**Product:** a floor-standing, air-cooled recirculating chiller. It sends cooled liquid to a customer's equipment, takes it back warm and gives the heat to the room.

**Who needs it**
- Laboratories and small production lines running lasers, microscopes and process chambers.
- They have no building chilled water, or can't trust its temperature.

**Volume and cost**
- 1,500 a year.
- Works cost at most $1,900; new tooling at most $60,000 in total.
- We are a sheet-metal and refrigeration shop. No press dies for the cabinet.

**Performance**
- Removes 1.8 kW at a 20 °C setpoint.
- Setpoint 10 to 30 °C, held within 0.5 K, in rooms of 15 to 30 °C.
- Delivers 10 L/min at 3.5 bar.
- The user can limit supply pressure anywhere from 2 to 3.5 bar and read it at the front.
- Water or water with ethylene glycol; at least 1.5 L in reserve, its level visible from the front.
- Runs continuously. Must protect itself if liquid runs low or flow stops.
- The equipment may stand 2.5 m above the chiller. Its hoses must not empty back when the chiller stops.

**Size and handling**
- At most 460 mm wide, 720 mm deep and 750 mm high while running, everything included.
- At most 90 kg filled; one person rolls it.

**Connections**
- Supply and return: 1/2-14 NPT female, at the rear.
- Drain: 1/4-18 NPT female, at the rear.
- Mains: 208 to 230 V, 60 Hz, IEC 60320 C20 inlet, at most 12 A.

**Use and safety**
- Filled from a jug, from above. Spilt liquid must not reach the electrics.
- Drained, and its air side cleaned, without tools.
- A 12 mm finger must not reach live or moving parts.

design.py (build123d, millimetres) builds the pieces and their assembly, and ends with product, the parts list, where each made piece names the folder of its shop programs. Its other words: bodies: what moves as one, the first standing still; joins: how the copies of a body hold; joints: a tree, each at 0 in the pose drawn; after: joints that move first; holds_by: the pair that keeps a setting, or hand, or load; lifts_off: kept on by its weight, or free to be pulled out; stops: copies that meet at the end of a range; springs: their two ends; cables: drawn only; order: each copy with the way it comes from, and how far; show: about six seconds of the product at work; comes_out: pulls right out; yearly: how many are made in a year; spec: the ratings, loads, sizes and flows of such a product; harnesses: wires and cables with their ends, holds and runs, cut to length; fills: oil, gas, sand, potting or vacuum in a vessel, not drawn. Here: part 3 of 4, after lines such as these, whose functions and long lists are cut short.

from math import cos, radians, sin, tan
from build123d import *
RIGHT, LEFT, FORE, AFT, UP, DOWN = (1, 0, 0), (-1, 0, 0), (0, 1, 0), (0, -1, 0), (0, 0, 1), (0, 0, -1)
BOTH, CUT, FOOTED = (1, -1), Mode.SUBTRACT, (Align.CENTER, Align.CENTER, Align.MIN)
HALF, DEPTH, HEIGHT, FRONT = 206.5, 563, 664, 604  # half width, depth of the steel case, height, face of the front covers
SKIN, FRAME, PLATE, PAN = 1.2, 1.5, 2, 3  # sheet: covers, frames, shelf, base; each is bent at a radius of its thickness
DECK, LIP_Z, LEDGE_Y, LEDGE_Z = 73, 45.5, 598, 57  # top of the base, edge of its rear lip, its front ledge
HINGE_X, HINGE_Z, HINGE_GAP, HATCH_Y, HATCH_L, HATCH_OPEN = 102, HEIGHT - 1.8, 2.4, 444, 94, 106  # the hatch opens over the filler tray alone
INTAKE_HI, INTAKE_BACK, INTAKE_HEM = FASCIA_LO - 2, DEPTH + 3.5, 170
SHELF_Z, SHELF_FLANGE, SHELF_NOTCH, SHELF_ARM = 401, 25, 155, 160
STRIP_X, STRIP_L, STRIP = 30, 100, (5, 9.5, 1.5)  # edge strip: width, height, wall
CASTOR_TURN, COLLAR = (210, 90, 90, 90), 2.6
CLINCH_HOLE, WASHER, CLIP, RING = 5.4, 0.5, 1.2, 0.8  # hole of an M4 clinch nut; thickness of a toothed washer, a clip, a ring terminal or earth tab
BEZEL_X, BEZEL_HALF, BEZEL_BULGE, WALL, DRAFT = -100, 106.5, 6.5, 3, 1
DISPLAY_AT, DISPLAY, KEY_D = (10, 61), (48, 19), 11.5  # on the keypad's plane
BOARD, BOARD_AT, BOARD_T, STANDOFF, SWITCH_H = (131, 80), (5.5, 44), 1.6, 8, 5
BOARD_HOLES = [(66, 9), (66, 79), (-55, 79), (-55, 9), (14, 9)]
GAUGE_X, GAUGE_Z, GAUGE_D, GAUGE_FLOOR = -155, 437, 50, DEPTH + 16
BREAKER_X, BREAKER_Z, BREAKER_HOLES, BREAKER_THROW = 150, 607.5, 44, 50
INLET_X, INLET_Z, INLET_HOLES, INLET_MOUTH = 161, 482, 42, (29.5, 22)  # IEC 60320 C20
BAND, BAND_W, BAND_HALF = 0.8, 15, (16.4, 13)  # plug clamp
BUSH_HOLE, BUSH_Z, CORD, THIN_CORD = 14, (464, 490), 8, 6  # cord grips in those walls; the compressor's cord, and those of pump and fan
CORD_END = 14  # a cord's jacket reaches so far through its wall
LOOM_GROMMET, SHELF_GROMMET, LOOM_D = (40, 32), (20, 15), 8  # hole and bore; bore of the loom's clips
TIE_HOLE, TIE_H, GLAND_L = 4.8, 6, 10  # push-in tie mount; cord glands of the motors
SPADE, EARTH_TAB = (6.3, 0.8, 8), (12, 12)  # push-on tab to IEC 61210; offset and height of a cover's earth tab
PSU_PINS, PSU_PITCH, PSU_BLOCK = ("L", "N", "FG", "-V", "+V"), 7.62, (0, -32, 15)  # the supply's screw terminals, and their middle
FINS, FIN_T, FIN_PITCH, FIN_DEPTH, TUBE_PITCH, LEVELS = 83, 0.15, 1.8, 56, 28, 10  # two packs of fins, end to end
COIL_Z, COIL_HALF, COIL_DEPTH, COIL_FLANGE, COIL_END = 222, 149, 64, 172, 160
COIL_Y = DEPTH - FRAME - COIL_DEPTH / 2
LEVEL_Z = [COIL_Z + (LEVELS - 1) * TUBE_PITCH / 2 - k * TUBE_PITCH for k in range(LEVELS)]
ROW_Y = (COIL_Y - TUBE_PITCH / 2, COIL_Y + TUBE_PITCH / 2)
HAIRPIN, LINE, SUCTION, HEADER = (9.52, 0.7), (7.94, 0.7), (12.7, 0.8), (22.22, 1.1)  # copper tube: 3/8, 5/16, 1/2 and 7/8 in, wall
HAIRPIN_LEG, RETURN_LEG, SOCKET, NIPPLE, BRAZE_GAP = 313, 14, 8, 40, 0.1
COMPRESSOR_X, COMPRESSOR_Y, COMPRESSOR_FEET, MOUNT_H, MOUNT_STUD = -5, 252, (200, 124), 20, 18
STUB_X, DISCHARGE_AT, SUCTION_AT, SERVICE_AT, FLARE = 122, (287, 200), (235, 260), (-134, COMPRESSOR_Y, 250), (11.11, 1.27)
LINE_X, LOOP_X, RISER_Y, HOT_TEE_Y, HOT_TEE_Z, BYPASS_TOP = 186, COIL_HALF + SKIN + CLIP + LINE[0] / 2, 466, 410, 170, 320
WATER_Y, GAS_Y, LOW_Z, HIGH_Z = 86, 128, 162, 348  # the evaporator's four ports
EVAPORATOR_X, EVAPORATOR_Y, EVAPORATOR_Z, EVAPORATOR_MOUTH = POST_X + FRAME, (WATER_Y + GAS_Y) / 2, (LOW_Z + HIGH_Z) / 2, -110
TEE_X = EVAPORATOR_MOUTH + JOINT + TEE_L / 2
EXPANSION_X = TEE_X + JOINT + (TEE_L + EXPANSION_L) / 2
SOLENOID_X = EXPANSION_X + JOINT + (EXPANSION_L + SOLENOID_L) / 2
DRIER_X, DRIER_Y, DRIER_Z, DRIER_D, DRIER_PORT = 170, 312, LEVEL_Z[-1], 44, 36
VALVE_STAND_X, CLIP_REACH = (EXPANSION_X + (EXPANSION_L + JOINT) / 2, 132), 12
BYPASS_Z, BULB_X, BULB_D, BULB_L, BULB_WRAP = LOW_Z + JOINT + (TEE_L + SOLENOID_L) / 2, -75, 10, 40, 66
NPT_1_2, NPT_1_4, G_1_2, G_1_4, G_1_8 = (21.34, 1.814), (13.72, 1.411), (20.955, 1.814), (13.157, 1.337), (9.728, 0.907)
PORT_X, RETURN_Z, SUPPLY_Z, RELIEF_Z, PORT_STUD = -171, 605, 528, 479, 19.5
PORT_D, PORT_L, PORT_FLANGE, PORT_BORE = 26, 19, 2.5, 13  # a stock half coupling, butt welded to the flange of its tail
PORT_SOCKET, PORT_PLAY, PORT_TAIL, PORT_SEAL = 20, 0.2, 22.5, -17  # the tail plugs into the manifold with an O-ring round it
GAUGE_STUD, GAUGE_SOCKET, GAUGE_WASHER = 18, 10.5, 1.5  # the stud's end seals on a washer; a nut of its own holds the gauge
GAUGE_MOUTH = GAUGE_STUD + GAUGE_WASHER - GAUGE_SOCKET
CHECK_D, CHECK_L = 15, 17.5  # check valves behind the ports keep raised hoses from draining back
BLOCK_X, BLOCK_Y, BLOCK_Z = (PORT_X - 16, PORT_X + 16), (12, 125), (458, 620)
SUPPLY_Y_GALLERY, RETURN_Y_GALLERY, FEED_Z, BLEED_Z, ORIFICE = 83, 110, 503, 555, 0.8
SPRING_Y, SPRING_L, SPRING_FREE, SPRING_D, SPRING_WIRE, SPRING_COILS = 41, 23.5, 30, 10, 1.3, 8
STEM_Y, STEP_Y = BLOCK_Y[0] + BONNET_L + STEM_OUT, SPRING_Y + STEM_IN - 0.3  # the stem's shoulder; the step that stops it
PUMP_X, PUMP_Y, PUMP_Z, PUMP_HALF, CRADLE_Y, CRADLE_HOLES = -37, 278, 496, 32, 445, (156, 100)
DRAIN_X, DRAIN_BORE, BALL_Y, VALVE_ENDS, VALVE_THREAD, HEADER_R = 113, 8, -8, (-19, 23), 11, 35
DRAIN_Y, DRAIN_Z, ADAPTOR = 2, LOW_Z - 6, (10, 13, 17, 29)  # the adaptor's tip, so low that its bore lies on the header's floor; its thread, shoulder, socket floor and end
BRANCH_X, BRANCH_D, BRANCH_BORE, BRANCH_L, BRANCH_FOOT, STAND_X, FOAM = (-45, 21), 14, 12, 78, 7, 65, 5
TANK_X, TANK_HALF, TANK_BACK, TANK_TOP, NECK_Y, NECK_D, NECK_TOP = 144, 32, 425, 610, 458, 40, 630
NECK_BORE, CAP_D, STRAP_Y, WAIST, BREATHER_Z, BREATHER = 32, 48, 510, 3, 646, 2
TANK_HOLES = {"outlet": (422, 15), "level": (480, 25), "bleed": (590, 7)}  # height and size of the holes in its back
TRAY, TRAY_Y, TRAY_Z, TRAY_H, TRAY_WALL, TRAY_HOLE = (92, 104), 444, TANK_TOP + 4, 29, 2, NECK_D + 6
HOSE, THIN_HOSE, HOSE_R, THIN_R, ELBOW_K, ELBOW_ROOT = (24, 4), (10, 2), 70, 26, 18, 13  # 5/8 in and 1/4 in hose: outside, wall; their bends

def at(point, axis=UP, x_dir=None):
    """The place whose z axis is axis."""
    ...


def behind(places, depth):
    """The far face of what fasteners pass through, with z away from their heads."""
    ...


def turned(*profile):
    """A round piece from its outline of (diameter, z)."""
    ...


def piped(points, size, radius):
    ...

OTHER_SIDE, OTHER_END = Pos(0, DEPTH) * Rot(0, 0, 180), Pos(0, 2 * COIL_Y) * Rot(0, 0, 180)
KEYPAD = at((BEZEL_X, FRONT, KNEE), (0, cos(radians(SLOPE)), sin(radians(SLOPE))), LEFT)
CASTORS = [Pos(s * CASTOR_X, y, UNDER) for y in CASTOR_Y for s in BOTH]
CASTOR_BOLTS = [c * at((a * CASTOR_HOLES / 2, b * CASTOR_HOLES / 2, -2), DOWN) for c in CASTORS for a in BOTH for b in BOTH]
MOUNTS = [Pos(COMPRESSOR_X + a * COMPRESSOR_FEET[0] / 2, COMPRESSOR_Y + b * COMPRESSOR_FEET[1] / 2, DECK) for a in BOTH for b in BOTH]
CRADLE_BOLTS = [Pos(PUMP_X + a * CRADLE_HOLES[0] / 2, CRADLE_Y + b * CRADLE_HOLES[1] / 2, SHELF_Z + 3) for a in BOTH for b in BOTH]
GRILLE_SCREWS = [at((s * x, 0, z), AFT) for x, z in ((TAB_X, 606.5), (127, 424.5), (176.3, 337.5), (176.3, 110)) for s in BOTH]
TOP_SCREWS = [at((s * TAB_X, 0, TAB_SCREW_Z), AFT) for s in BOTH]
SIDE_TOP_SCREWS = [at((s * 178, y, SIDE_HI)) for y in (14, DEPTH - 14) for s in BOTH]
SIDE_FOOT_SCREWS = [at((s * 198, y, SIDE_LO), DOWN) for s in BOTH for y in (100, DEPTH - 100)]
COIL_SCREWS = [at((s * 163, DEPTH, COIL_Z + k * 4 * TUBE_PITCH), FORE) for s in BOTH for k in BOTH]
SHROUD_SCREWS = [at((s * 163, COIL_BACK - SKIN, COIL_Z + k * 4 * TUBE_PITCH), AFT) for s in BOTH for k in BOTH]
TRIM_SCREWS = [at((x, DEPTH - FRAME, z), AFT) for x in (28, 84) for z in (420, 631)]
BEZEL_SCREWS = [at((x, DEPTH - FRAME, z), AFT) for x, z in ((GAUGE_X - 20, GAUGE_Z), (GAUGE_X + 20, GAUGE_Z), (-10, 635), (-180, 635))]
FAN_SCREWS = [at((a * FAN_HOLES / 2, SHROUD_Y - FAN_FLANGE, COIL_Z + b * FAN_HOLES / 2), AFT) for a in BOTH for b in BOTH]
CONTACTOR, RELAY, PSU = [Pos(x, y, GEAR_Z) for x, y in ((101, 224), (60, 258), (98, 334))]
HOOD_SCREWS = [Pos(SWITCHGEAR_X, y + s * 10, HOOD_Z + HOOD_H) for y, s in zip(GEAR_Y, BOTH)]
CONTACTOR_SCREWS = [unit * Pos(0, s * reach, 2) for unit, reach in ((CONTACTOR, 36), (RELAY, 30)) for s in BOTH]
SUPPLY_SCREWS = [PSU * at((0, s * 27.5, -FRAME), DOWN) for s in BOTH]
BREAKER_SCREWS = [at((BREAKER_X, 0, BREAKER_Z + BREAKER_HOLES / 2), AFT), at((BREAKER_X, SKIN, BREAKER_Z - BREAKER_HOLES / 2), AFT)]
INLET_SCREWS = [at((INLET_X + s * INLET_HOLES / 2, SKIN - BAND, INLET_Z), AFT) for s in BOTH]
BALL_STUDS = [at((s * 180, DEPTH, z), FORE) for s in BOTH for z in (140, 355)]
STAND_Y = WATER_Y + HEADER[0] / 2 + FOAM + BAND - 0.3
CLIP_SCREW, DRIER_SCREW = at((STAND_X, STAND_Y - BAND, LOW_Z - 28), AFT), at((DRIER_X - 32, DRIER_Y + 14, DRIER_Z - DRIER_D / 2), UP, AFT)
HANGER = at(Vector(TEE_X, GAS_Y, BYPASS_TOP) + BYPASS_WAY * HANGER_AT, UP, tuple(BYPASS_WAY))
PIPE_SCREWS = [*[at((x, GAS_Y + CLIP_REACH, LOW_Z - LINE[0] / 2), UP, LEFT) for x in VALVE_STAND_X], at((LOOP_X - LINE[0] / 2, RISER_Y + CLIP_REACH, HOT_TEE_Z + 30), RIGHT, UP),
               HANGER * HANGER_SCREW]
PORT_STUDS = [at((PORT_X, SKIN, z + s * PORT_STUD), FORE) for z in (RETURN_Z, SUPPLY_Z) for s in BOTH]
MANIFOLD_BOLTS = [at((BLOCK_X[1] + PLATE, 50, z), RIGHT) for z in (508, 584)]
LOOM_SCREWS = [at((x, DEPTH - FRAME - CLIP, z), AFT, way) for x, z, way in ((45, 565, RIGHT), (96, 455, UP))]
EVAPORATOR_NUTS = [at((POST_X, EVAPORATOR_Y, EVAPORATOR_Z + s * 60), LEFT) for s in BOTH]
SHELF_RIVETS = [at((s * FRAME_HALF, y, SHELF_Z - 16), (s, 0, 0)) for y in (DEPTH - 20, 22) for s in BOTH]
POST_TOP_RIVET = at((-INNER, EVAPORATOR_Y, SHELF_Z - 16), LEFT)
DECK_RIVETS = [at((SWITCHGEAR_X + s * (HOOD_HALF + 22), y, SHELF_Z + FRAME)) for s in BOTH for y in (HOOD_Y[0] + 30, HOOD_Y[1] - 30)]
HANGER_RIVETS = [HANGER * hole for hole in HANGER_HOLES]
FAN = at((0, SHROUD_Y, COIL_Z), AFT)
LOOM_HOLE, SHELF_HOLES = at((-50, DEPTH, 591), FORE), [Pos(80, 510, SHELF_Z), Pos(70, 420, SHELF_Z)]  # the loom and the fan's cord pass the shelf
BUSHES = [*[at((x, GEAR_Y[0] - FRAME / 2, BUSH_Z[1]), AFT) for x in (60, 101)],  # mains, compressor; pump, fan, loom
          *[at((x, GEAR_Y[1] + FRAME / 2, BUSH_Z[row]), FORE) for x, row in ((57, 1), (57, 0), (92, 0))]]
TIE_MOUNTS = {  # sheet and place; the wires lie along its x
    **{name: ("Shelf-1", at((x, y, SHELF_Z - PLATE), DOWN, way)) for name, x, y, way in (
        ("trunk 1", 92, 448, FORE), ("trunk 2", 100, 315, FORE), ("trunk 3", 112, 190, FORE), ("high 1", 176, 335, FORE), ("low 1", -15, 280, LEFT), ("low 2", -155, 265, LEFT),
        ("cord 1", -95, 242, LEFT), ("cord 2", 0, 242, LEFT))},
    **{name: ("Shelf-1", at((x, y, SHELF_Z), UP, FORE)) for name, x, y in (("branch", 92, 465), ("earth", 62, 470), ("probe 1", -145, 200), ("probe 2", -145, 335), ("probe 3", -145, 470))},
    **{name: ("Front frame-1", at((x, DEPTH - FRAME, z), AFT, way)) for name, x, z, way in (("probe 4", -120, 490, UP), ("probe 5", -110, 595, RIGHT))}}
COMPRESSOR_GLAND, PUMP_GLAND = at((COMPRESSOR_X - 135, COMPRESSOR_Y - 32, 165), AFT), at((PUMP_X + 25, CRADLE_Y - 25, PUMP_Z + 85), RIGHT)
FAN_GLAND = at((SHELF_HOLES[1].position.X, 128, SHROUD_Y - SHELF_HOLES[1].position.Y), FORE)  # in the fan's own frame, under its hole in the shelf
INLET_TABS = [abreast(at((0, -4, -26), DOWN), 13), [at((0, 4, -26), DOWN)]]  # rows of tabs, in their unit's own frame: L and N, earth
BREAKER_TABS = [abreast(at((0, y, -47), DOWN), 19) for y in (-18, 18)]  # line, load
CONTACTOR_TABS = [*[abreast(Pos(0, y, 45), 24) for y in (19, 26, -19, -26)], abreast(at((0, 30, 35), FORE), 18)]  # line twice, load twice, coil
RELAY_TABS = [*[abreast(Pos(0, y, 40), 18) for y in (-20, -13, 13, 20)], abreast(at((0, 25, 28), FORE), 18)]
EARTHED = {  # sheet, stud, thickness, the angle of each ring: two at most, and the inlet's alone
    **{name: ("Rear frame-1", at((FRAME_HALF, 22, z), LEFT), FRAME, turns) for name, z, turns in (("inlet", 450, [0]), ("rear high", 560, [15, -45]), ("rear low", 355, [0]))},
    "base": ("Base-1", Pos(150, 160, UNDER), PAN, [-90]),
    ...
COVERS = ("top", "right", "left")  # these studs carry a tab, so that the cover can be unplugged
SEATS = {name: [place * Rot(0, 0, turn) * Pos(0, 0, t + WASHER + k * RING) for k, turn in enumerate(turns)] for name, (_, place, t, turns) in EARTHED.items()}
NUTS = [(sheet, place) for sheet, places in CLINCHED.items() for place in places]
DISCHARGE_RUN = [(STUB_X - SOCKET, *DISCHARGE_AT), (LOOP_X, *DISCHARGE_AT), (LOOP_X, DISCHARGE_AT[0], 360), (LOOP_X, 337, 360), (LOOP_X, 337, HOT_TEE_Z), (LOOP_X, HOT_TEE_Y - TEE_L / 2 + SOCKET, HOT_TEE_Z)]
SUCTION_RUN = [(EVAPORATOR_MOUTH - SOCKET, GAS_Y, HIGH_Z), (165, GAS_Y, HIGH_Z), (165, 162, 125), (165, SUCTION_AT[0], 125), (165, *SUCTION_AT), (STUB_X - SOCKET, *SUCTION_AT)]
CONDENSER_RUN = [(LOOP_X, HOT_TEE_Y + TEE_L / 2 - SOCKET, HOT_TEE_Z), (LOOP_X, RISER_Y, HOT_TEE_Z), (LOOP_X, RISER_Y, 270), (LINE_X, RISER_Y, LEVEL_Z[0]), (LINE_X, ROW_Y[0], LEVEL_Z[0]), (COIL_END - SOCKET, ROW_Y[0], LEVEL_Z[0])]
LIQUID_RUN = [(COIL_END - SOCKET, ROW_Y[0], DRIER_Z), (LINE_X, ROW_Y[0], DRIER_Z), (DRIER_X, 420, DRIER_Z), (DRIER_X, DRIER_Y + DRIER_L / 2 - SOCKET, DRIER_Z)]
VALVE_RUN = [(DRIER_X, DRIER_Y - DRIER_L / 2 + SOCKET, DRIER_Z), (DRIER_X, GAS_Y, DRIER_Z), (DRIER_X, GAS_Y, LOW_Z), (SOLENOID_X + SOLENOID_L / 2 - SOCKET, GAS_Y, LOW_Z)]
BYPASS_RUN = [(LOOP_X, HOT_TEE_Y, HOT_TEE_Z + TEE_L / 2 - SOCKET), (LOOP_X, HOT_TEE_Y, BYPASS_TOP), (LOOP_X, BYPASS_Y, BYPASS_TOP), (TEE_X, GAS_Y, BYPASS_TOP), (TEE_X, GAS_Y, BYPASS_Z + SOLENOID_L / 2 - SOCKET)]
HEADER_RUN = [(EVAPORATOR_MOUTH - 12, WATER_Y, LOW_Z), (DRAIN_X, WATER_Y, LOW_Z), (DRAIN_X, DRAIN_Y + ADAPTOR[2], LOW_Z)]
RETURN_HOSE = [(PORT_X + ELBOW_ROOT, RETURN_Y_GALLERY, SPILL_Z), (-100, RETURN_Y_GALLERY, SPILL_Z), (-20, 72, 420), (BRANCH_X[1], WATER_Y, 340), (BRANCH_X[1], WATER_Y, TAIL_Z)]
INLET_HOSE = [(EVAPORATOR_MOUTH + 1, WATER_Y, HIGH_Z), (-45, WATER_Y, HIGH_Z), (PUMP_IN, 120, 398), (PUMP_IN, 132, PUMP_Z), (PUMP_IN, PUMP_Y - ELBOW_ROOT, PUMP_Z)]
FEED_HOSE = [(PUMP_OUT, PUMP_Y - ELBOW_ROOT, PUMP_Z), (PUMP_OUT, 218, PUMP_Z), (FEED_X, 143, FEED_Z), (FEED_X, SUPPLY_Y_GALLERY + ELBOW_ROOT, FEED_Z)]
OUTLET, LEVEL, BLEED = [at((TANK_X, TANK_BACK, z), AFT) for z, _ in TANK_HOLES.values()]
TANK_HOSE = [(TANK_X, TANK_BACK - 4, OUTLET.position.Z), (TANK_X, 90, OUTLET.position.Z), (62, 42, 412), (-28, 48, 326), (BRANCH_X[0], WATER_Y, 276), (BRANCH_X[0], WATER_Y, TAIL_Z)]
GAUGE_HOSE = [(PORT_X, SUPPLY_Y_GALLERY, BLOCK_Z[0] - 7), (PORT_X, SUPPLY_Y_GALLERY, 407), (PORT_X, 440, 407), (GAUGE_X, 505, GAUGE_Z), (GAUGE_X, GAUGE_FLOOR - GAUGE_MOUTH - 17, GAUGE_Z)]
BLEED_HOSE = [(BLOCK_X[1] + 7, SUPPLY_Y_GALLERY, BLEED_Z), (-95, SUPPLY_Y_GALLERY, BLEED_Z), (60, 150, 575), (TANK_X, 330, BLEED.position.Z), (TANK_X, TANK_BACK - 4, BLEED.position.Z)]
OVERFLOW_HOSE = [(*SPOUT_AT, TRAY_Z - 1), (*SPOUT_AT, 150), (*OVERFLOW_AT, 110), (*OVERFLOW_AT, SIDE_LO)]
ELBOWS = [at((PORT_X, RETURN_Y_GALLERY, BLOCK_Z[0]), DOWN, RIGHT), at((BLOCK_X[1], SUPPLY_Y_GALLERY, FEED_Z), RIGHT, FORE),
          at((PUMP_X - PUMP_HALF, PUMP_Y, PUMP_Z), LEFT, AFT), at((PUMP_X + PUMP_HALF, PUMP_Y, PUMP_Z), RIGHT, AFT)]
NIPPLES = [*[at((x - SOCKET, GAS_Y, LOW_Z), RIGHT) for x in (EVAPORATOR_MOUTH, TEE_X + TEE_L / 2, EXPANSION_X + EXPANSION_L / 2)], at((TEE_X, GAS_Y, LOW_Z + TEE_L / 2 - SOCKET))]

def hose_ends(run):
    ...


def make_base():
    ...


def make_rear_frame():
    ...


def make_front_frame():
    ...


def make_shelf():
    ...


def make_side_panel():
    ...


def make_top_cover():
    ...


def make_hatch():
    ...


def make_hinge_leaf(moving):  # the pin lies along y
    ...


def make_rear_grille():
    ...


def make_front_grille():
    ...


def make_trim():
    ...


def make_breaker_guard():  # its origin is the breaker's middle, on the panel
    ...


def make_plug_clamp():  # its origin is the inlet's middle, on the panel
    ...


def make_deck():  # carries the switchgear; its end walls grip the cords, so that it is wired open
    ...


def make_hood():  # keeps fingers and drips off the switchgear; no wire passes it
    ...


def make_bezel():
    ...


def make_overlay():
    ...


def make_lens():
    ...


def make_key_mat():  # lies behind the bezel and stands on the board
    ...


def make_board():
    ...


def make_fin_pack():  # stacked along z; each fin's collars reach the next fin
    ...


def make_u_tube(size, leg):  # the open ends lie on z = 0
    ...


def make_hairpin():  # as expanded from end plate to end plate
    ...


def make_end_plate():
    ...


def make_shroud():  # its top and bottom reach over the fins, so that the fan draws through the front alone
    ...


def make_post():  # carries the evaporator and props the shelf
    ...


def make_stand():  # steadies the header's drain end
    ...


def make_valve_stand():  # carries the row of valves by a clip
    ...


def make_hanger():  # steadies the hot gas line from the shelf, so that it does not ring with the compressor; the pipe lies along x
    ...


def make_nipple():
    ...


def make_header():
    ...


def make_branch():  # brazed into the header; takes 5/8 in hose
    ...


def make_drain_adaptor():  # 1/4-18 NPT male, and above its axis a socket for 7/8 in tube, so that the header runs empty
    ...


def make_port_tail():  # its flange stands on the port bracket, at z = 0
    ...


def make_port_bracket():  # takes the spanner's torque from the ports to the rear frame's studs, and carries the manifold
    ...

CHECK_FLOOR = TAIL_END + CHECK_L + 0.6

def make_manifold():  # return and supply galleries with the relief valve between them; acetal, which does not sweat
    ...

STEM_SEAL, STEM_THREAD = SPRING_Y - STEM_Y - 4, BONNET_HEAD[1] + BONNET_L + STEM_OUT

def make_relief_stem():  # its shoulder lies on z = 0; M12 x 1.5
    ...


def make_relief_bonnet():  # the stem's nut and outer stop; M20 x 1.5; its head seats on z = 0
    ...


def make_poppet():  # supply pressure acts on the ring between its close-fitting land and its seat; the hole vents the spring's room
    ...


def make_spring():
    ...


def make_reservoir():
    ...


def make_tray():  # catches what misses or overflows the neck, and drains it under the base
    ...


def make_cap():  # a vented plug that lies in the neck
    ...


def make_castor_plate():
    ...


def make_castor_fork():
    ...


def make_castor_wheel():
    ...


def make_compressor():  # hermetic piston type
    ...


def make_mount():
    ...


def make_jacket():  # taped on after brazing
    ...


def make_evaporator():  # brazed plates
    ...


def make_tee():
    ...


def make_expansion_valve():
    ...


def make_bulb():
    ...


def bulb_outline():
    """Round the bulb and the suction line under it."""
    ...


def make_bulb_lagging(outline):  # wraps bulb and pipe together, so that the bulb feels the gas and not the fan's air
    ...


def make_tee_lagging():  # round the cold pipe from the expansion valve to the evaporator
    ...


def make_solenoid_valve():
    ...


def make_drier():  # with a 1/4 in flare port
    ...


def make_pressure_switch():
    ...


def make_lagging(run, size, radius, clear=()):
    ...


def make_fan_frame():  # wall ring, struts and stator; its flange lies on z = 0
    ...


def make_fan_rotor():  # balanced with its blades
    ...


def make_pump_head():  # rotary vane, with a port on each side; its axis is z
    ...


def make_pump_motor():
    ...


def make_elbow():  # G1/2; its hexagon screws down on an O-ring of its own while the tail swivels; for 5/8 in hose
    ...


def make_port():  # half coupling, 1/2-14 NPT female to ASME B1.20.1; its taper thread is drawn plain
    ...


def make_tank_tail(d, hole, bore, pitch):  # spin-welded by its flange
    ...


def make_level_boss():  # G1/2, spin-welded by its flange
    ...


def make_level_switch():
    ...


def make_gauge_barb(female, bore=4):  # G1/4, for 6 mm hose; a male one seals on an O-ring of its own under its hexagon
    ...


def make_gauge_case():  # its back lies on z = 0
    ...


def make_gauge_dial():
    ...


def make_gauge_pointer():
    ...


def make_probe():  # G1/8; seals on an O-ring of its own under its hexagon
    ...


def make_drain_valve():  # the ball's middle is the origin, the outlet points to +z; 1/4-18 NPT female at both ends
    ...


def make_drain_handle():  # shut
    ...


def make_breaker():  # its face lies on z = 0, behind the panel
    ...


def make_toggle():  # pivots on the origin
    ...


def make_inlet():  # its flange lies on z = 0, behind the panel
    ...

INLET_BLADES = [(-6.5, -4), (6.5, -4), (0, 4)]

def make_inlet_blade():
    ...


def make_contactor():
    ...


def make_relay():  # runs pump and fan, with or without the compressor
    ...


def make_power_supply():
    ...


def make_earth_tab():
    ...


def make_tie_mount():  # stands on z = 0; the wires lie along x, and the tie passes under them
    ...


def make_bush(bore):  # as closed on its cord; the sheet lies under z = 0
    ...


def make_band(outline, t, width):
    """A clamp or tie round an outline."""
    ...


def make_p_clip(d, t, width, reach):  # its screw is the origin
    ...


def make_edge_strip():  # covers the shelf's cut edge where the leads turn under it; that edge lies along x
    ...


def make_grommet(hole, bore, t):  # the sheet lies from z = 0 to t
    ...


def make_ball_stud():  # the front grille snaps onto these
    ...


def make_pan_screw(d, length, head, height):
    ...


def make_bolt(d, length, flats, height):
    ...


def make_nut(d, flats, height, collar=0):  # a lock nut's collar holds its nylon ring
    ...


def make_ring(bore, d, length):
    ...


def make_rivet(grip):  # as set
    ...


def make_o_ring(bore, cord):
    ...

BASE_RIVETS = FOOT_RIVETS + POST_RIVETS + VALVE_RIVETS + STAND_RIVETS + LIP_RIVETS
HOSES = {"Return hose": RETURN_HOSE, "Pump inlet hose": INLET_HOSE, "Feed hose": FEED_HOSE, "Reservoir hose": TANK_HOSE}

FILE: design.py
THIN_ENDS = hose_ends(GAUGE_HOSE) + hose_ends(BLEED_HOSE) + hose_ends(OVERFLOW_HOSE)[:1]
BREAKER, INLET = at((BREAKER_X, SKIN + FRAME, BREAKER_Z), AFT), at((INLET_X, SKIN + FRAME, INLET_Z), AFT)
GAUGE, DRAIN = at((GAUGE_X, GAUGE_FLOOR, GAUGE_Z), FORE, LEFT), at((DRAIN_X, BALL_Y, DRAIN_Z), AFT, UP)
STEM, POPPET = at((PORT_X, STEM_Y, RELIEF_Z), FORE), at((PORT_X, SPRING_Y + SPRING_L, RELIEF_Z), FORE)
BULB, DRIER = at((BULB_X, GAS_Y, HIGH_Z + (SUCTION[0] + BULB_D) / 2), RIGHT), at((DRIER_X, DRIER_Y, DRIER_Z), UP, FORE)
PUMP_HEAD, PORTS = at((PUMP_X, PUMP_Y, PUMP_Z), FORE), [at((PORT_X, SKIN + FRAME, z), AFT) for z in (RETURN_Z, SUPPLY_Z)]
SOLENOIDS, PROBE = [Pos(SOLENOID_X, GAS_Y, LOW_Z), at((TEE_X, GAS_Y, BYPASS_Z), RIGHT, UP)], at((BLOCK_X[1], SUPPLY_Y_GALLERY, SUPPLY_Z), RIGHT)

HIGH_SWITCH, LOW_SWITCH = DRIER * Pos(0, 0, DRIER_PORT - 9), at(SERVICE_AT, LEFT) * Pos(0, 0, -9)

if __name__ == "__main__":
    side, end_plate, elbow, nipple, port, branch = make_side_panel(), make_end_plate(), make_elbow(), make_nipple(), make_port(), make_branch()
    plate, fork, wheel, tee, solenoid, mount = make_castor_plate(), make_castor_fork(), make_castor_wheel(), make_tee(), make_solenoid_valve(), make_mount()
    fin_pack, hairpin, return_bend, port_seal = make_fin_pack(), make_hairpin(), make_u_tube(LINE, RETURN_LEG), make_o_ring(16.5, 2)
    m4, m4_long, m5, tapping = make_pan_screw(4, 6, 8, 3.1), make_pan_screw(4, 8, 8, 3.1), make_bolt(5, 45, 8, 3.5), make_pan_screw(4.2, 13, 8, 3.5)
    m3_short, m3, m3_long = [make_pan_screw(3, length, 5.6, 2.4) for length in (5, 8, 12)]
    castor_bolt, pump_bolt, foot_bolt = make_bolt(6, 10, 10, 4), make_bolt(6, 16, 10, 4), make_bolt(4, 8, 7, 2.8)
    nut3, nut4, nut5, nut6 = make_nut(3, 5.5, 2.4, 1.6), make_nut(4, 7, 3.2, 1.8), make_nut(5, 8, 4.7, 1.5), make_nut(6, 10, 5.2, 1.8)
    clinch, washer = turned((4, -0.9), (CLINCH_HOLE, -0.9), (CLINCH_HOLE, 0), (7.9, 0), (7.9, 2), (4, 2)), make_ring(4.3, 8, WASHER)
    earth_stud, port_stud = [turned((0, 0), (4, 0), (4, length), (0, length)) for length in (12, 10)]
    earth_tab, loom_clip, pipe_clip = make_earth_tab(), make_p_clip(LOOM_D, CLIP, 10, CLIP_REACH), make_p_clip(LINE[0], CLIP, 10, CLIP_REACH)
    valve_stand, switch, washer5, port_tail = make_valve_stand(), make_pressure_switch(), make_ring(5.3, 10, 1), make_port_tail()
    bush, small_bush, tie_mount, shelf_grommet = make_bush(CORD), make_bush(THIN_CORD), make_tie_mount(), make_grommet(*SHELF_GROMMET, PLATE)
    base_rivet, shelf_rivet, check_valve = make_rivet(PAN + FRAME), make_rivet(PLATE + FRAME), make_ring(11, CHECK_D, CHECK_L)
    sunk, standoff = turned((0, 0), (6.7, 0), (3, -1.85), (3, -6), (0, -6)), make_nut(3, 5.5, STANDOFF)
    stud, catch, blade = make_ball_stud(), make_grommet(8, 4.5, SKIN), make_inlet_blade()
    clamp, small_clamp = make_band(Circle(HOSE[0] / 2 - 0.2), 1, 7), make_band(Circle(THIN_HOSE[0] / 2 - 0.2), 0.8, 6)
    strap = make_band(RectangleRounded(2 * (TANK_HALF - WAIST), TANK_TOP - WAIST - SHELF_Z + PLATE, 0.5), 1.5, 9)
    assembly = Compound(children=[
        make_base(),  # Base-1
        make_rear_frame(),  # Rear frame-1
        make_front_frame(),  # Front frame-1
        make_shelf(),  # Shelf-1
        Pos(STRIP_X, SHELF_NOTCH, SHELF_Z - SHELF_FLANGE) * make_edge_strip(),  # Edge strip-1
        *[place * side for place in (Location(), OTHER_SIDE)],  # Side panel
        make_top_cover(),  # Top cover-1
        make_hatch(),  # Hatch-1
        Pos(HINGE_X, HATCH_Y, HINGE_Z) * make_hinge_leaf(False),  # Hinge leaf-1
        Pos(HINGE_X, HATCH_Y, HINGE_Z) * make_hinge_leaf(True),  # Hatch leaf-1
        make_rear_grille(),  # Rear grille-1
        make_front_grille(),  # Front grille-1
        *[place * stud for place in BALL_STUDS],  # Ball stud
        *[place * Pos(0, 0, INTAKE_BACK - DEPTH) * catch for place in BALL_STUDS],  # Stud grommet
        make_trim(),  # Trim-1
        *[place * plate for place in CASTORS],  # Castor plate
        *[place * Rot(0, 0, turn) * fork for place, turn in zip(CASTORS, CASTOR_TURN)],  # Castor fork
        *[place * Rot(0, 0, turn) * wheel for place, turn in zip(CASTORS, CASTOR_TURN)],  # Castor wheel
        make_bezel(),  # Bezel-1
        KEYPAD * make_overlay(),  # Overlay-1
        KEYPAD * Pos(*DISPLAY_AT, -1.5) * make_lens(),  # Display lens-1
        KEYPAD * Pos(0, 0, -WALL) * make_key_mat(),  # Key mat-1
        KEYPAD * Pos(0, 0, -WALL - STANDOFF - BOARD_T) * make_board(),  # Control board-1
        *[KEYPAD * Pos(u, v, -WALL - STANDOFF) * standoff for u, v in BOARD_HOLES],  # Standoff
        *[KEYPAD * Pos(u, v) * sunk for u, v in BOARD_HOLES],  # Standoff screw
        *[KEYPAD * at((u, v, -WALL - STANDOFF - BOARD_T), DOWN) * m3_short for u, v in BOARD_HOLES],  # Board screw
        LOOM_HOLE * Pos(0, 0, -FRAME) * make_grommet(*LOOM_GROMMET, FRAME),  # Loom grommet-1
        SHELF_HOLES[0] * Pos(0, 0, -PLATE) * shelf_grommet,  # Shelf grommet-1
        SHELF_HOLES[1] * Pos(0, 0, -PLATE) * make_grommet(SHELF_GROMMET[0], THIN_CORD, PLATE),  # Cord seal-1
        *[place * tie_mount for _, place in TIE_MOUNTS.values()],  # Tie mount
        GAUGE * make_gauge_case(),  # Gauge case-1
        GAUGE * make_gauge_dial(),  # Gauge dial-1
        GAUGE * make_gauge_pointer(),  # Gauge pointer-1
        GAUGE * turned((0, 20), (GAUGE_D - 5, 20), (GAUGE_D - 5, 21.4), (0, 21.4)),  # Gauge window-1
        GAUGE * at((0, 0, -WALL), DOWN) * make_nut(G_1_4[0], 17, 4),  # Gauge nut-1
        GAUGE * at((0, 0, -GAUGE_MOUTH), DOWN) * make_gauge_barb(True),  # Gauge adaptor-1
        GAUGE * at((0, 0, -GAUGE_STUD), DOWN) * make_ring(5.4, 9.5, GAUGE_WASHER),  # Gauge seal-1
        BREAKER * make_breaker(),  # Breaker-1
        BREAKER * Rot(-BREAKER_THROW / 2, 0, 0) * make_toggle(),  # Breaker toggle-1
        BREAKER * Pos(0, 0, FRAME) * make_breaker_guard(),  # Breaker guard-1
        INLET * make_inlet(),  # Power inlet-1
        *[INLET * Pos(x, y) * blade for x, y in INLET_BLADES],  # Inlet blade
        INLET * Pos(0, 0, FRAME) * make_plug_clamp(),  # Plug clamp-1
        INLET * at((2.6, BAND_HALF[1] + 6.5, FRAME + 9), RIGHT) * m3_long,  # Plug clamp screw-1
        INLET * at((-2.6, BAND_HALF[1] + 6.5, FRAME + 9), LEFT) * make_nut(3, 5.5, 2.4),  # Plug clamp nut-1
        *[place * earth_stud for _, place, _, _ in EARTHED.values()],  # Earth stud
        *[seats[0] * Pos(0, 0, -WASHER) * washer for seats in SEATS.values()],  # Earth washer
        *[SEATS[name][0] * earth_tab for name in COVERS],  # Earth tab
        *[seats[-1] * Pos(0, 0, RING) * nut4 for seats in SEATS.values()],  # Earth nut
        make_deck(),  # Switchgear deck-1
        make_relay(),  # Pump relay-1
        make_contactor(),  # Contactor-1
        make_power_supply(),  # Power supply-1
        make_hood(),  # Switchgear hood-1
        *[place * bush for place in BUSHES[:2]],  # Cord bush
        *[place * small_bush for place in BUSHES[2:]],  # Small cord bush
        *[place * loom_clip for place in LOOM_SCREWS],  # Loom clip
        *[at((s * (FIN_PITCH - FIN_T) / 2, COIL_Y, COIL_Z), (s, 0, 0)) * fin_pack for s in BOTH],  # Fin pack
        *[place * end_plate for place in (Location(), OTHER_END)],  # End plate
        *[at((COIL_END, COIL_Y, z), LEFT) * hairpin for z in LEVEL_Z],  # Hairpin
        *[at((COIL_END - SOCKET, ROW_Y[1 - k % 2], z - TUBE_PITCH / 2), RIGHT, UP) * return_bend for k, z in enumerate(LEVEL_Z[:-1])],  # Return bend
        make_shroud(),  # Shroud-1
        FAN * make_fan_frame(),  # Fan frame-1
        FAN * make_fan_rotor(),  # Fan rotor-1
        make_compressor(),  # Compressor-1
        *[place * mount for place in MOUNTS],  # Compressor mount
        make_post(),  # Evaporator post-1
        make_evaporator(),  # Evaporator-1
        make_jacket(),  # Evaporator lagging-1
        *[place * nipple for place in NIPPLES],  # Nipple
        *[place * tee for place in (Pos(TEE_X, GAS_Y, LOW_Z), at((LOOP_X, HOT_TEE_Y, HOT_TEE_Z), UP, FORE))],  # Tee
        Pos(TEE_X, GAS_Y, LOW_Z) * make_tee_lagging(),  # Tee lagging-1
        Pos(EXPANSION_X, GAS_Y, LOW_Z) * make_expansion_valve(),  # Expansion valve-1
        BULB * make_bulb(),  # Sensing bulb-1
        BULB * Pos(0, 0, -5) * make_band(bulb_outline(), 0.5, 10),  # Bulb strap-1
        BULB * make_bulb_lagging(bulb_outline()),  # Bulb lagging-1
        *[place * solenoid for place in SOLENOIDS],  # Solenoid valve
        *[Pos(x - VALVE_STAND_X[0], 0) * valve_stand for x in VALVE_STAND_X],  # Valve stand
        HANGER * make_hanger(),  # Pipe hanger-1
        *[place * pipe_clip for place in PIPE_SCREWS],  # Pipe clip
        DRIER * make_drier(),  # Filter drier-1
        DRIER_SCREW * make_p_clip(DRIER_D, DRIER_SCREW.position.Z - DECK, 12, DRIER_X - DRIER_SCREW.position.X),  # Drier clip-1
        HIGH_SWITCH * switch,  # Pressure switch-1
        LOW_SWITCH * switch,  # Low-pressure switch-1
        piped(DISCHARGE_RUN, LINE, 2 * LINE[0]),  # Discharge line-1
        piped(CONDENSER_RUN, LINE, 2 * LINE[0]),  # Condenser line-1
        piped(LIQUID_RUN, LINE, 2 * LINE[0]),  # Liquid line-1
        piped(VALVE_RUN, LINE, 2 * LINE[0]),  # Valve line-1
        piped(BYPASS_RUN, LINE, 2 * LINE[0]),  # Hot gas line-1
        piped(SUCTION_RUN, SUCTION, 2 * SUCTION[0]),  # Suction line-1
        make_lagging([(BULB_X + BULB_WRAP / 2, GAS_Y, HIGH_Z), *SUCTION_RUN[1:-1], (STUB_X + 1, *SUCTION_AT)], SUCTION, 2 * SUCTION[0]),  # Suction lagging-1
        make_header(),  # Header-1
        make_lagging([(EVAPORATOR_MOUTH + 2, WATER_Y, LOW_Z), HEADER_RUN[1], (DRAIN_X, DRAIN_Y + ADAPTOR[3] + 2, LOW_Z)], HEADER, HEADER_R, BRANCH_X),  # Header lagging-1
        *[Pos(x, WATER_Y, LOW_Z + BRANCH_FOOT) * branch for x in BRANCH_X],  # Branch
        at((DRAIN_X, DRAIN_Y, DRAIN_Z), FORE) * make_drain_adaptor(),  # Drain adaptor-1
        DRAIN * make_drain_valve(),  # Drain valve-1
        DRAIN * Rot(180, 0, 0) * make_drain_handle(),  # Drain handle-1
        make_stand(),  # Header stand-1
        CLIP_SCREW * make_p_clip(2 * (STAND_Y - WATER_Y - BAND), BAND, 12, 28),  # P-clip-1
        make_manifold(),  # Manifold-1
        *[place * Pos(0, 0, PORT_FLANGE) * port for place in PORTS],  # Port
        *[place * port_tail for place in PORTS],  # Port tail
        make_port_bracket(),  # Port bracket-1
        *[place * port_stud for place in PORT_STUDS],  # Port stud
        *[place * Pos(0, 0, FRAME + PLATE) * nut4 for place in PORT_STUDS],  # Port nut
        *[place * Pos(0, 0, PORT_SEAL) * port_seal for place in PORTS],  # Port seal
        *[at((PORT_X, BLOCK_Y[0] + CHECK_FLOOR, z), AFT) * check_valve for z in (RETURN_Z, SUPPLY_Z)],  # Check valve
        at((PORT_X, BLOCK_Y[0], RELIEF_Z), FORE) * make_relief_bonnet(),  # Relief bonnet-1
        STEM * make_relief_stem(),  # Relief stem-1
        STEM * Pos(0, 0, STEM_SEAL) * make_o_ring(12.5, 2),  # Stem seal-1
        POPPET * make_poppet(),  # Poppet-1
        POPPET * Pos(0, 0, -SPRING_L) * make_spring(),  # Relief spring-1
        PROBE * make_probe(),  # Temperature probe-1
        at((PORT_X, SUPPLY_Y_GALLERY, BLOCK_Z[0]), DOWN) * make_gauge_barb(False),  # Gauge barb-1
        at((BLOCK_X[1], SUPPLY_Y_GALLERY, BLEED_Z), RIGHT) * make_gauge_barb(False, ORIFICE),  # Bleed barb-1
        *[place * elbow for place in ELBOWS],  # Hose elbow
        PUMP_HEAD * make_pump_head(),  # Pump head-1
        make_pump_motor(),  # Pump motor-1
        make_reservoir(),  # Reservoir-1
        OUTLET * make_tank_tail(16, TANK_HOLES["outlet"][1], 11, 6),  # Outlet tail-1
        BLEED * make_tank_tail(6, TANK_HOLES["bleed"][1], 3.5, 4.5),  # Bleed tail-1
        LEVEL * make_level_boss(),  # Level boss-1
        LEVEL * Pos(0, 0, 10) * make_level_switch(),  # Level switch-1
        make_tray(),  # Filler tray-1
        Pos(TANK_X, NECK_Y, TRAY_Z) * make_grommet(TRAY_HOLE, NECK_D - 0.5, TRAY_WALL),  # Neck grommet-1
        Pos(TANK_X, NECK_Y, NECK_TOP) * make_cap(),  # Reservoir cap-1
        at((TANK_X, STRAP_Y - 4.5, (TANK_TOP - WAIST + SHELF_Z - PLATE) / 2), FORE) * strap,  # Reservoir strap-1
        piped(RETURN_HOSE, HOSE, HOSE_R),  # Return hose-1
        piped(INLET_HOSE, HOSE, HOSE_R),  # Pump inlet hose-1
        piped(FEED_HOSE, HOSE, HOSE_R),  # Feed hose-1
        piped(TANK_HOSE, HOSE, HOSE_R),  # Reservoir hose-1
        piped(GAUGE_HOSE, THIN_HOSE, THIN_R),  # Gauge hose-1
        piped(BLEED_HOSE, THIN_HOSE, THIN_R),  # Bleed hose-1
        piped(OVERFLOW_HOSE, THIN_HOSE, THIN_R),  # Overflow hose-1
        *[place * clamp for run in HOSES.values() for place in hose_ends(run)],  # Hose clamp
        *[place * small_clamp for place in THIN_ENDS],  # Small hose clamp
        *[place * base_rivet for place in BASE_RIVETS],  # Base rivet
        *[place * shelf_rivet for place in [POST_TOP_RIVET] + SHELF_RIVETS + DECK_RIVETS + HANGER_RIVETS],  # Shelf rivet
        *[place * clinch for _, place in NUTS],  # Clinch nut
        *[place * castor_bolt for place in CASTOR_BOLTS],  # Thread-locked castor bolt
        *[place * pump_bolt for place in CRADLE_BOLTS],  # Pump bolt
        *[place * nut6 for place in behind(CRADLE_BOLTS, 3 + PLATE)],  # Pump nut
        *[place * nut6 for place in behind(MOUNTS, PAN)],  # Mount nut
        *[place * Pos(0, 0, MOUNT_H + 3) * nut6 for place in MOUNTS],  # Compressor nut
        *[place * nut6 for place in EVAPORATOR_NUTS],  # Evaporator nut

        *[place * washer for place in GRILLE_SCREWS + TOP_SCREWS],  # Toothed washer
        *[place * Pos(0, 0, WASHER) * m4 for place in GRILLE_SCREWS],  # Grille screw
        *[place * Pos(0, 0, WASHER) * m4 for place in TOP_SCREWS],  # Cover screw
        *[place * m4 for place in SIDE_TOP_SCREWS],  # Side screw
        *[place * foot_bolt for place in SIDE_FOOT_SCREWS],  # Side bolt
        *[place * m4 for place in COIL_SCREWS],  # Condenser screw
        *[place * m4 for place in SHROUD_SCREWS],  # Shroud screw
        *[place * m4_long for place in FAN_SCREWS],  # Thread-locked fan screw
        *[place * m5 for place in MANIFOLD_BOLTS],  # Manifold bolt
        *[place * washer5 for place in behind(MANIFOLD_BOLTS, PLATE + BLOCK_X[1] - BLOCK_X[0])],  # Manifold washer
        *[place * nut5 for place in behind(MANIFOLD_BOLTS, PLATE + BLOCK_X[1] - BLOCK_X[0] + 1)],  # Manifold nut
        *[place * m4 for place in TRIM_SCREWS],  # Trim screw
        *[place * m4_long for place in CONTACTOR_SCREWS],  # Contactor screw
        DRIER_SCREW * m4_long,  # Drier screw-1
        *[place * m4_long for place in HOOD_SCREWS],  # Hood screw
        *[place * m4 for place in [*LOOM_SCREWS, CLIP_SCREW, *PIPE_SCREWS]],  # Clip screw
        *[place * tapping for place in BEZEL_SCREWS],  # Bezel screw
        *[place * m3 for place in BREAKER_SCREWS],  # Breaker screw
        *[place * m3_long for place in INLET_SCREWS],  # Inlet screw
        *[place * nut3 for place in behind(INLET_SCREWS, BAND + FRAME + 5)],  # Inlet nut
        *[place * m3_short for place in SUPPLY_SCREWS],  # Supply screw
    ])


def made(name, material, finish, **more):
    return {name: {"folder": name.lower().replace(" ", "_"), "material": material, "finish": finish, **more}}


def bought(names, what, material=None, finish=None, grams=None, **more):
    known = {key: value for key, value in (("material", material), ("finish", finish), ("grams", grams)) if value}
    return {name: {"bought": what, **known, **more} for name in names.split(", ")}


def thread(male, size, start, way, length):
    return {"male": male, "d": size[0], "pitch": size[1], "from": list(start), "to": list(Vector(start) + Vector(way) * length)}


def copies(name, first, last=None):
    return [f"{name}-{k}" for k in (range(first, last + 1) if last else range(1, first + 1))]


def put(names, way=None, travel=30, **more):
    step = {"put": names.split(", ") if isinstance(names, str) else names, **more}
    return {**step, "from": list(way), "travel": travel} if way else step


def stud_piece(piece, name):
    return f"Earth {piece}-{(COVERS if piece == 'tab' else list(EARTHED)).index(name) + 1}"


def on_studs(pieces, *names):
    """The steps that put washers, tabs or nuts on earth studs; those in a frame come past its flange."""
    steps = []
    for name in names:
        sheet, place, _, _ = EARTHED[name]
        aside = [(0, 50 if place.position.Y < DEPTH / 2 else -50, 0)] if "frame" in sheet else []
        steps += [put(stud_piece(piece, name), path=[tuple(Plane(place).z_dir * 15), *aside]) for piece in pieces.split()]
    return steps


def inserts(sheet):
    """The steps that press a sheet's nuts and studs in, and fit a cover's earth tab."""
    studs = [name for name in EARTHED if EARTHED[name][0] == sheet]
    return [*[put(f"Clinch nut-{k}", Plane(place).z_dir, 8) for k, (name, place) in enumerate(NUTS, 1) if name == sheet],
            *[put(stud_piece("stud", name), -Plane(SEATS[name][0]).z_dir, 15) for name in studs], *on_studs("washer tab nut", *[name for name in studs if name in COVERS]),
            *[put(f"Tie mount-{k}", Plane(place).z_dir, 10) for k, (name, place) in enumerate(TIE_MOUNTS.values(), 1) if name == sheet]]


def cable(d, finish, *points):
    ways = [Vector(points[min(k + 1, len(points) - 1)]) - Vector(points[max(k - 1, 0)]) for k in range(len(points))]
    return {"d": d, "finish": finish, "through": [["frame", list(p), list(way.normalized())] for p, way in zip(points, ways)]}


def spot(place, *point):
    return tuple((place * Pos(point)).position)


def end(on, by, *places, names="12"):
    """Wire ends that leave along the z axis of their places."""
    pins, middle = {name: tuple(place.position) for name, place in zip(names, places)}, sum((place.position for place in places), Vector()) / len(places)
    return {"on": on, "by": by, "at": tuple(middle), "out": tuple(Plane(places[0]).z_dir), "row": tuple(Plane(places[0]).x_dir), **({"pins": pins} if len(pins) > 1 else {})}


def spades(on, unit, row):
    """Fully insulated receptacles on a row of tabs."""
    return end(on, "spade 6.3", *[unit * tab * Pos(0, 0, SPADE[2]) for tab in row])


def forks(*pins):
    """Insulated forks under the supply's screws."""
    return end("Power supply-1", "fork M3", *[PSU * Pos(PSU_BLOCK) * at(((PSU_PINS.index(pin) - 2) * PSU_PITCH, 0, 0), AFT, UP) for pin in pins], names=pins)


def earth(name, k=0):
    """A ring on an earth stud, or a receptacle on a cover's tab."""
    if name in COVERS:
        return end(stud_piece("tab", name), "spade 6.3", SEATS[name][0] * at((EARTH_TAB[0], 0, EARTH_TAB[1]), UP, FORE))
    return end(stud_piece("stud", name), "ring M4", SEATS[name][k] * at(ORIGIN, RIGHT, UP))


def gripped(k):
    """A cord grip, which is closed round its cord and then pressed into its hole."""
    return {"by": GRIPS[k], "after": GRIPS[k], "at": spot(BUSHES[k], 0, 0, -FRAME), "along": tuple(Plane(BUSHES[k]).z_dir)}


def tied(d, *names):
    """Cable ties round a bundle, through the mounts of these names."""
    return {name: {"tie": f"Tie mount-{k}", "at": spot(place, 0, 0, TIE_H + d / 2), "along": tuple(Plane(place).x_dir)} for k, (name, (_, place)) in enumerate(TIE_MOUNTS.items(), 1) if name in names}


def run(cover, *via):
    return {"via": list(via), "cover": cover}


def harness(name, ends, runs, wires, holds=None, after=None, **more):
    return {"name": name, "after": after or WIRED, "ends": ends, "holds": holds or {}, "runs": runs, "wires": wires, **more}


def poles(nets, first, second, gauge, amps, pins=(1, 2)):
    return [[net, f"{first}.{k}", f"{second}.{pin}", f"{gauge} 600 V {colour}", amps] for k, (net, pin, colour) in enumerate(zip(nets, pins, ("black", "blue")), 1)]


def bond(name, part, stud, *via, gauge="AWG14", **more):
    """An earth lead from a part to a stud."""
    return harness(f"{name} earth", {"part": part, "stud": stud}, [["part", *via, "stud"]], [["PE", "part.1", "stud.1", f"{gauge} 600 V green-yellow"]], **more)


def motor_cord(name, unit, gland, d, mm2, amps, nets, load, ring, grip, via, to_load, to_ring, holds=None):
    """The cord that a motor comes with. Its jacket ends behind the grip, and its earth core lets go last."""
    strip = {"by": "strip", "at": spot(BUSHES[grip], 0, 0, -CORD_END), "along": tuple(Plane(BUSHES[grip]).z_dir)}
    cores = [[net, str(k), str(k), *core] for k, (net, core) in enumerate(zip([*nets, "PE"], (("brown", amps), ("blue", amps), ("green-yellow", 0))), 1)]
    return harness(f"{name} cord", {"motor": end(unit, "lead", gland * Pos(0, 0, GLAND_L)), "strip": strip, "load": load, "stud": ring},
                   [["motor", *via, "grip", CORD_END - FRAME, "strip"], ["strip", *to_load, "load"], ["strip", *to_ring, "stud"]],
                   [[net, f"strip.{k}", to, f"{mm2} mm2 {colour}", carried] for (net, k, _, colour, carried), to in zip(cores, ("load.1", "load.2", "stud.1"))],
                   {"grip": gripped(grip), **(holds or {})}, cables=[{"kind": f"3x{mm2} cable", "d": d, "from": "motor", "to": "strip", "cores": cores}])


PLUGS = {"supply": (-54, 19), "coils": (-54, 32), "valves": (-54, 48), "switches": (27, 10), "level": (41, 10), "probe": (-8, 12)}  # no two are alike
PAINT, NORMAL, ORIGIN = "#cfd0c4 paint", tuple(Plane(KEYPAD).z_dir), (0, 0, 0)
BEHIND_KEYPAD, CASTOR = tuple(-Vector(NORMAL)), "swivel castor, top plate 60 x 60, 50 x 20 rubber, 40 kg"
PUMP = "rotary vane pump 12.5 L/min at 4.1 bar, with cleanable 100 mesh inlet strainer and motor 230 V 370 W, thermally protected, with cord"
AXIAL = "axial fan 280 x 280 x 80, 230 V 130 W, 2550 rpm, 1100 m3/h at 110 Pa, with capacitor and cord, thermally protected"
DIAL, BALL_VALVE, HINGE = "panel pressure gauge 50 x 22, 0 to 10 bar, rear stud G1/4", "mini ball valve 1/4 NPT, female ends, wing handle", "piano hinge 28 x 1.2, 90 long, steel, undrilled"
TOGGLE, C20 = "two-pole magnetic circuit breaker 250 V 15 A, toggle, push-on tabs", "IEC appliance inlet C20, 16 A, screwed, push-on tabs"
BRAZED = [("Nipple-1", "Evaporator-1"), ("Tee-1", "Nipple-1"), ("Nipple-2", "Tee-1"), ("Expansion valve-1", "Nipple-2"), ("Nipple-3", "Expansion valve-1"),
          ("Solenoid valve-1", "Nipple-3"), ("Valve line-1", "Solenoid valve-1"), ("Valve line-1", "Filter drier-1"), ("Liquid line-1", "Filter drier-1"), ("Liquid line-1", "Hairpin-10"),
          ("Nipple-4", "Tee-1"), ("Solenoid valve-2", "Nipple-4"), ("Discharge line-1", "Compressor-1"), ("Discharge line-1", "Tee-2"), ("Condenser line-1", "Tee-2"), ("Condenser line-1", "Hairpin-1"),
          ("Hot gas line-1", "Tee-2"), ("Hot gas line-1", "Solenoid valve-2"), ("Suction line-1", "Evaporator-1"), ("Suction line-1", "Compressor-1"),
          ("Header-1", "Evaporator-1"), ("Branch-1", "Header-1"), ("Branch-2", "Header-1"), ("Drain adaptor-1", "Header-1"),
          *[(f"Return bend-{k}", f"Hairpin-{k + j}") for k in range(1, LEVELS) for j in (0, 1)]]
LAGGED = {"Suction lagging-1": "Suction line-1", "Header lagging-1": "Header-1", "Evaporator lagging-1": "Evaporator-1", "Tee lagging-1": "Tee-1", "Bulb lagging-1": "Suction line-1"}
THIN_TAILS = {"Gauge hose": ("Gauge barb-1", "Gauge adaptor-1"), "Bleed hose": ("Bleed barb-1", "Bleed tail-1"), "Overflow hose": ("Filler tray-1",)}
HOSE_TAILS = {"Return hose": ("Hose elbow-1", "Branch-2"), "Pump inlet hose": ("Evaporator-1", "Hose elbow-4"), "Feed hose": ("Hose elbow-3", "Hose elbow-2"),
              "Reservoir hose": ("Outlet tail-1", "Branch-1"), **THIN_TAILS}
GRIPS, RINGED = copies("Cord bush", 2) + copies("Small cord bush", 3), [name for name in EARTHED if name not in (*COVERS, "inlet", "supply")]
ON_PANEL, ON_DECK, WIRED = [stud_piece("washer", name) for name in ("inlet", "supply", RINGED[-1])]  # rear panel and deck are wired on the bench, the rest in the open cabinet
MAINS, SWITCHED, COMPRESSOR_NETS, MOTOR_NETS = ("L", "N"), ("L1", "N1"), ("L2", "N2"), ("L3", "N3")  # from the inlet, the breaker, the contactor, the relay
COMPRESSOR_A, PUMP_A, FAN_A, PSU_A = 6.4, 2.9, 0.6, 0.2
TOTAL_A, SUCTION_LEG = round(COMPRESSOR_A + PUMP_A + FAN_A + PSU_A, 1), Edge.make_line(*SUCTION_RUN[1:3])
ON_CONTACTOR, ON_RELAY = [spades("Contactor-1", CONTACTOR, row) for row in CONTACTOR_TABS], [spades("Pump relay-1", RELAY, row) for row in RELAY_TABS]
LEVEL_PLUG = {"by": "JST SM 2", "at": (102, 468, 475), "row": RIGHT}  # parts the reservoir from the loom
HARNESSES = [
    harness("Inlet leads", {"inlet": spades("Power inlet-1", INLET, INLET_TABS[0]), "breaker": spades("Breaker-1", BREAKER, BREAKER_TABS[0])},
            [run("ties", "inlet", 145, (158, 75, 495), (152, 88, 565), "breaker")], poles(MAINS, "inlet", "breaker", "AWG14", TOTAL_A), after=ON_PANEL),
    bond("Inlet", spades("Power inlet-1", INLET, INLET_TABS[1]), earth("inlet"), 95, (175, 62, 490), (183, 64, 462), after=ON_PANEL),
    harness("Contactor link", {"relay": ON_RELAY[1], "contactor": ON_CONTACTOR[0]}, [["relay", 65, (80, 244, 499), "contactor"]],
            poles(SWITCHED, "relay", "contactor", "AWG14", round(COMPRESSOR_A + PSU_A, 1)), after=ON_DECK),
    harness("Supply link", {"contactor": ON_CONTACTOR[1], "supply": forks("L", "N")}, [["contactor", 115, (97, 263, 497), (84, 276, 470), (85, 276, 440), "supply"]],
            poles(SWITCHED, "contactor", "supply", "AWG18", PSU_A, pins=("L", "N")), after=ON_DECK),
    bond("Supply", forks("FG"), earth("supply"), 70, (94, 279, 426), (80, 283, 422), (63, 294, 423), gauge="AWG18", after=ON_DECK),
    harness("Mains feed", {"breaker": spades("Breaker-1", BREAKER, BREAKER_TABS[1]), "frame": earth("rear high"), "relay": ON_RELAY[0], "deck": earth("feed")},
            [run("ties", "breaker", 110, (146, 100, 610), "fork"), ["frame", 145, (176, 90, 552), (150, 110, 570), "fork"], run("ties", "fork", 115, (75, 122, 505), "grip"),
             ["grip", 90, (60, 218, 496), "relay"], ["grip", 120, (54, 205, 475), (52, 214, 435), "deck"]],
            [*poles(SWITCHED, "breaker", "relay", "AWG14", TOTAL_A), ["PE", "frame.1", "deck.1", "AWG14 600 V green-yellow"]],
            {"fork": {"at": (118, 108, 548), "along": (-0.7, 0.1, -0.7)}, "grip": gripped(0)}),
    motor_cord("Compressor", "Compressor-1", COMPRESSOR_GLAND, CORD, 1.5, COMPRESSOR_A, COMPRESSOR_NETS, ON_CONTACTOR[2], earth("feed", 1), 1,  # its first span is slack, as the compressor rocks
               [305, (-142, 175, 200), (-152, 200, 300), (-135, 238, 378), "cord 1", 96, "cord 2", 320, (55, 215, 372), (72, 155, 363), (82, 115, 410), (98, 118, 468)],
               [50, (101, 197, 500)], [120, (78, 200, 483), (68, 214, 440)], tied(CORD, "cord 1", "cord 2")),
    motor_cord("Pump", "Pump motor-1", PUMP_GLAND, THIN_CORD, 0.75, PUMP_A, MOTOR_NETS, ON_RELAY[2], earth("motors"), 2,
               [150, (35, 420, 568), (54, 412, 512)], [105, (58, 292, 498)], [120, (50, 332, 478), (50, 324, 440)]),
    motor_cord("Fan", "Fan frame-1", FAN * FAN_GLAND, THIN_CORD, 0.75, FAN_A, MOTOR_NETS, ON_RELAY[3], earth("motors", 1), 3,
               [41, "seal", 100, (66, 416, 446)], [100, (59, 302, 485)], [110, (63, 325, 458), (65, 320, 436)],
               {"seal": {"by": "Cord seal-1", "after": "Cord seal-1", "at": spot(SHELF_HOLES[1], 0, 0, -PLATE / 2), "along": UP}}),  # keeps spilt liquid off the fan's terminals
    bond("Base", earth("base"), earth("rear low"), 125, (150, 133, 88), (152, 155, 135), "tie 1", 102, "tie 2", 145, (156, 108, 330), (178, 70, 352),
         holds={f"tie {k}": {"tie": "Suction lagging-1", "at": tuple(SUCTION_LEG @ share - (SUCTION[0] / 2 + FOAM + 1.8, 0, 0)), "along": tuple(SUCTION_LEG % 0)} for k, share in ((1, 0.75), (2, 0.3))}),
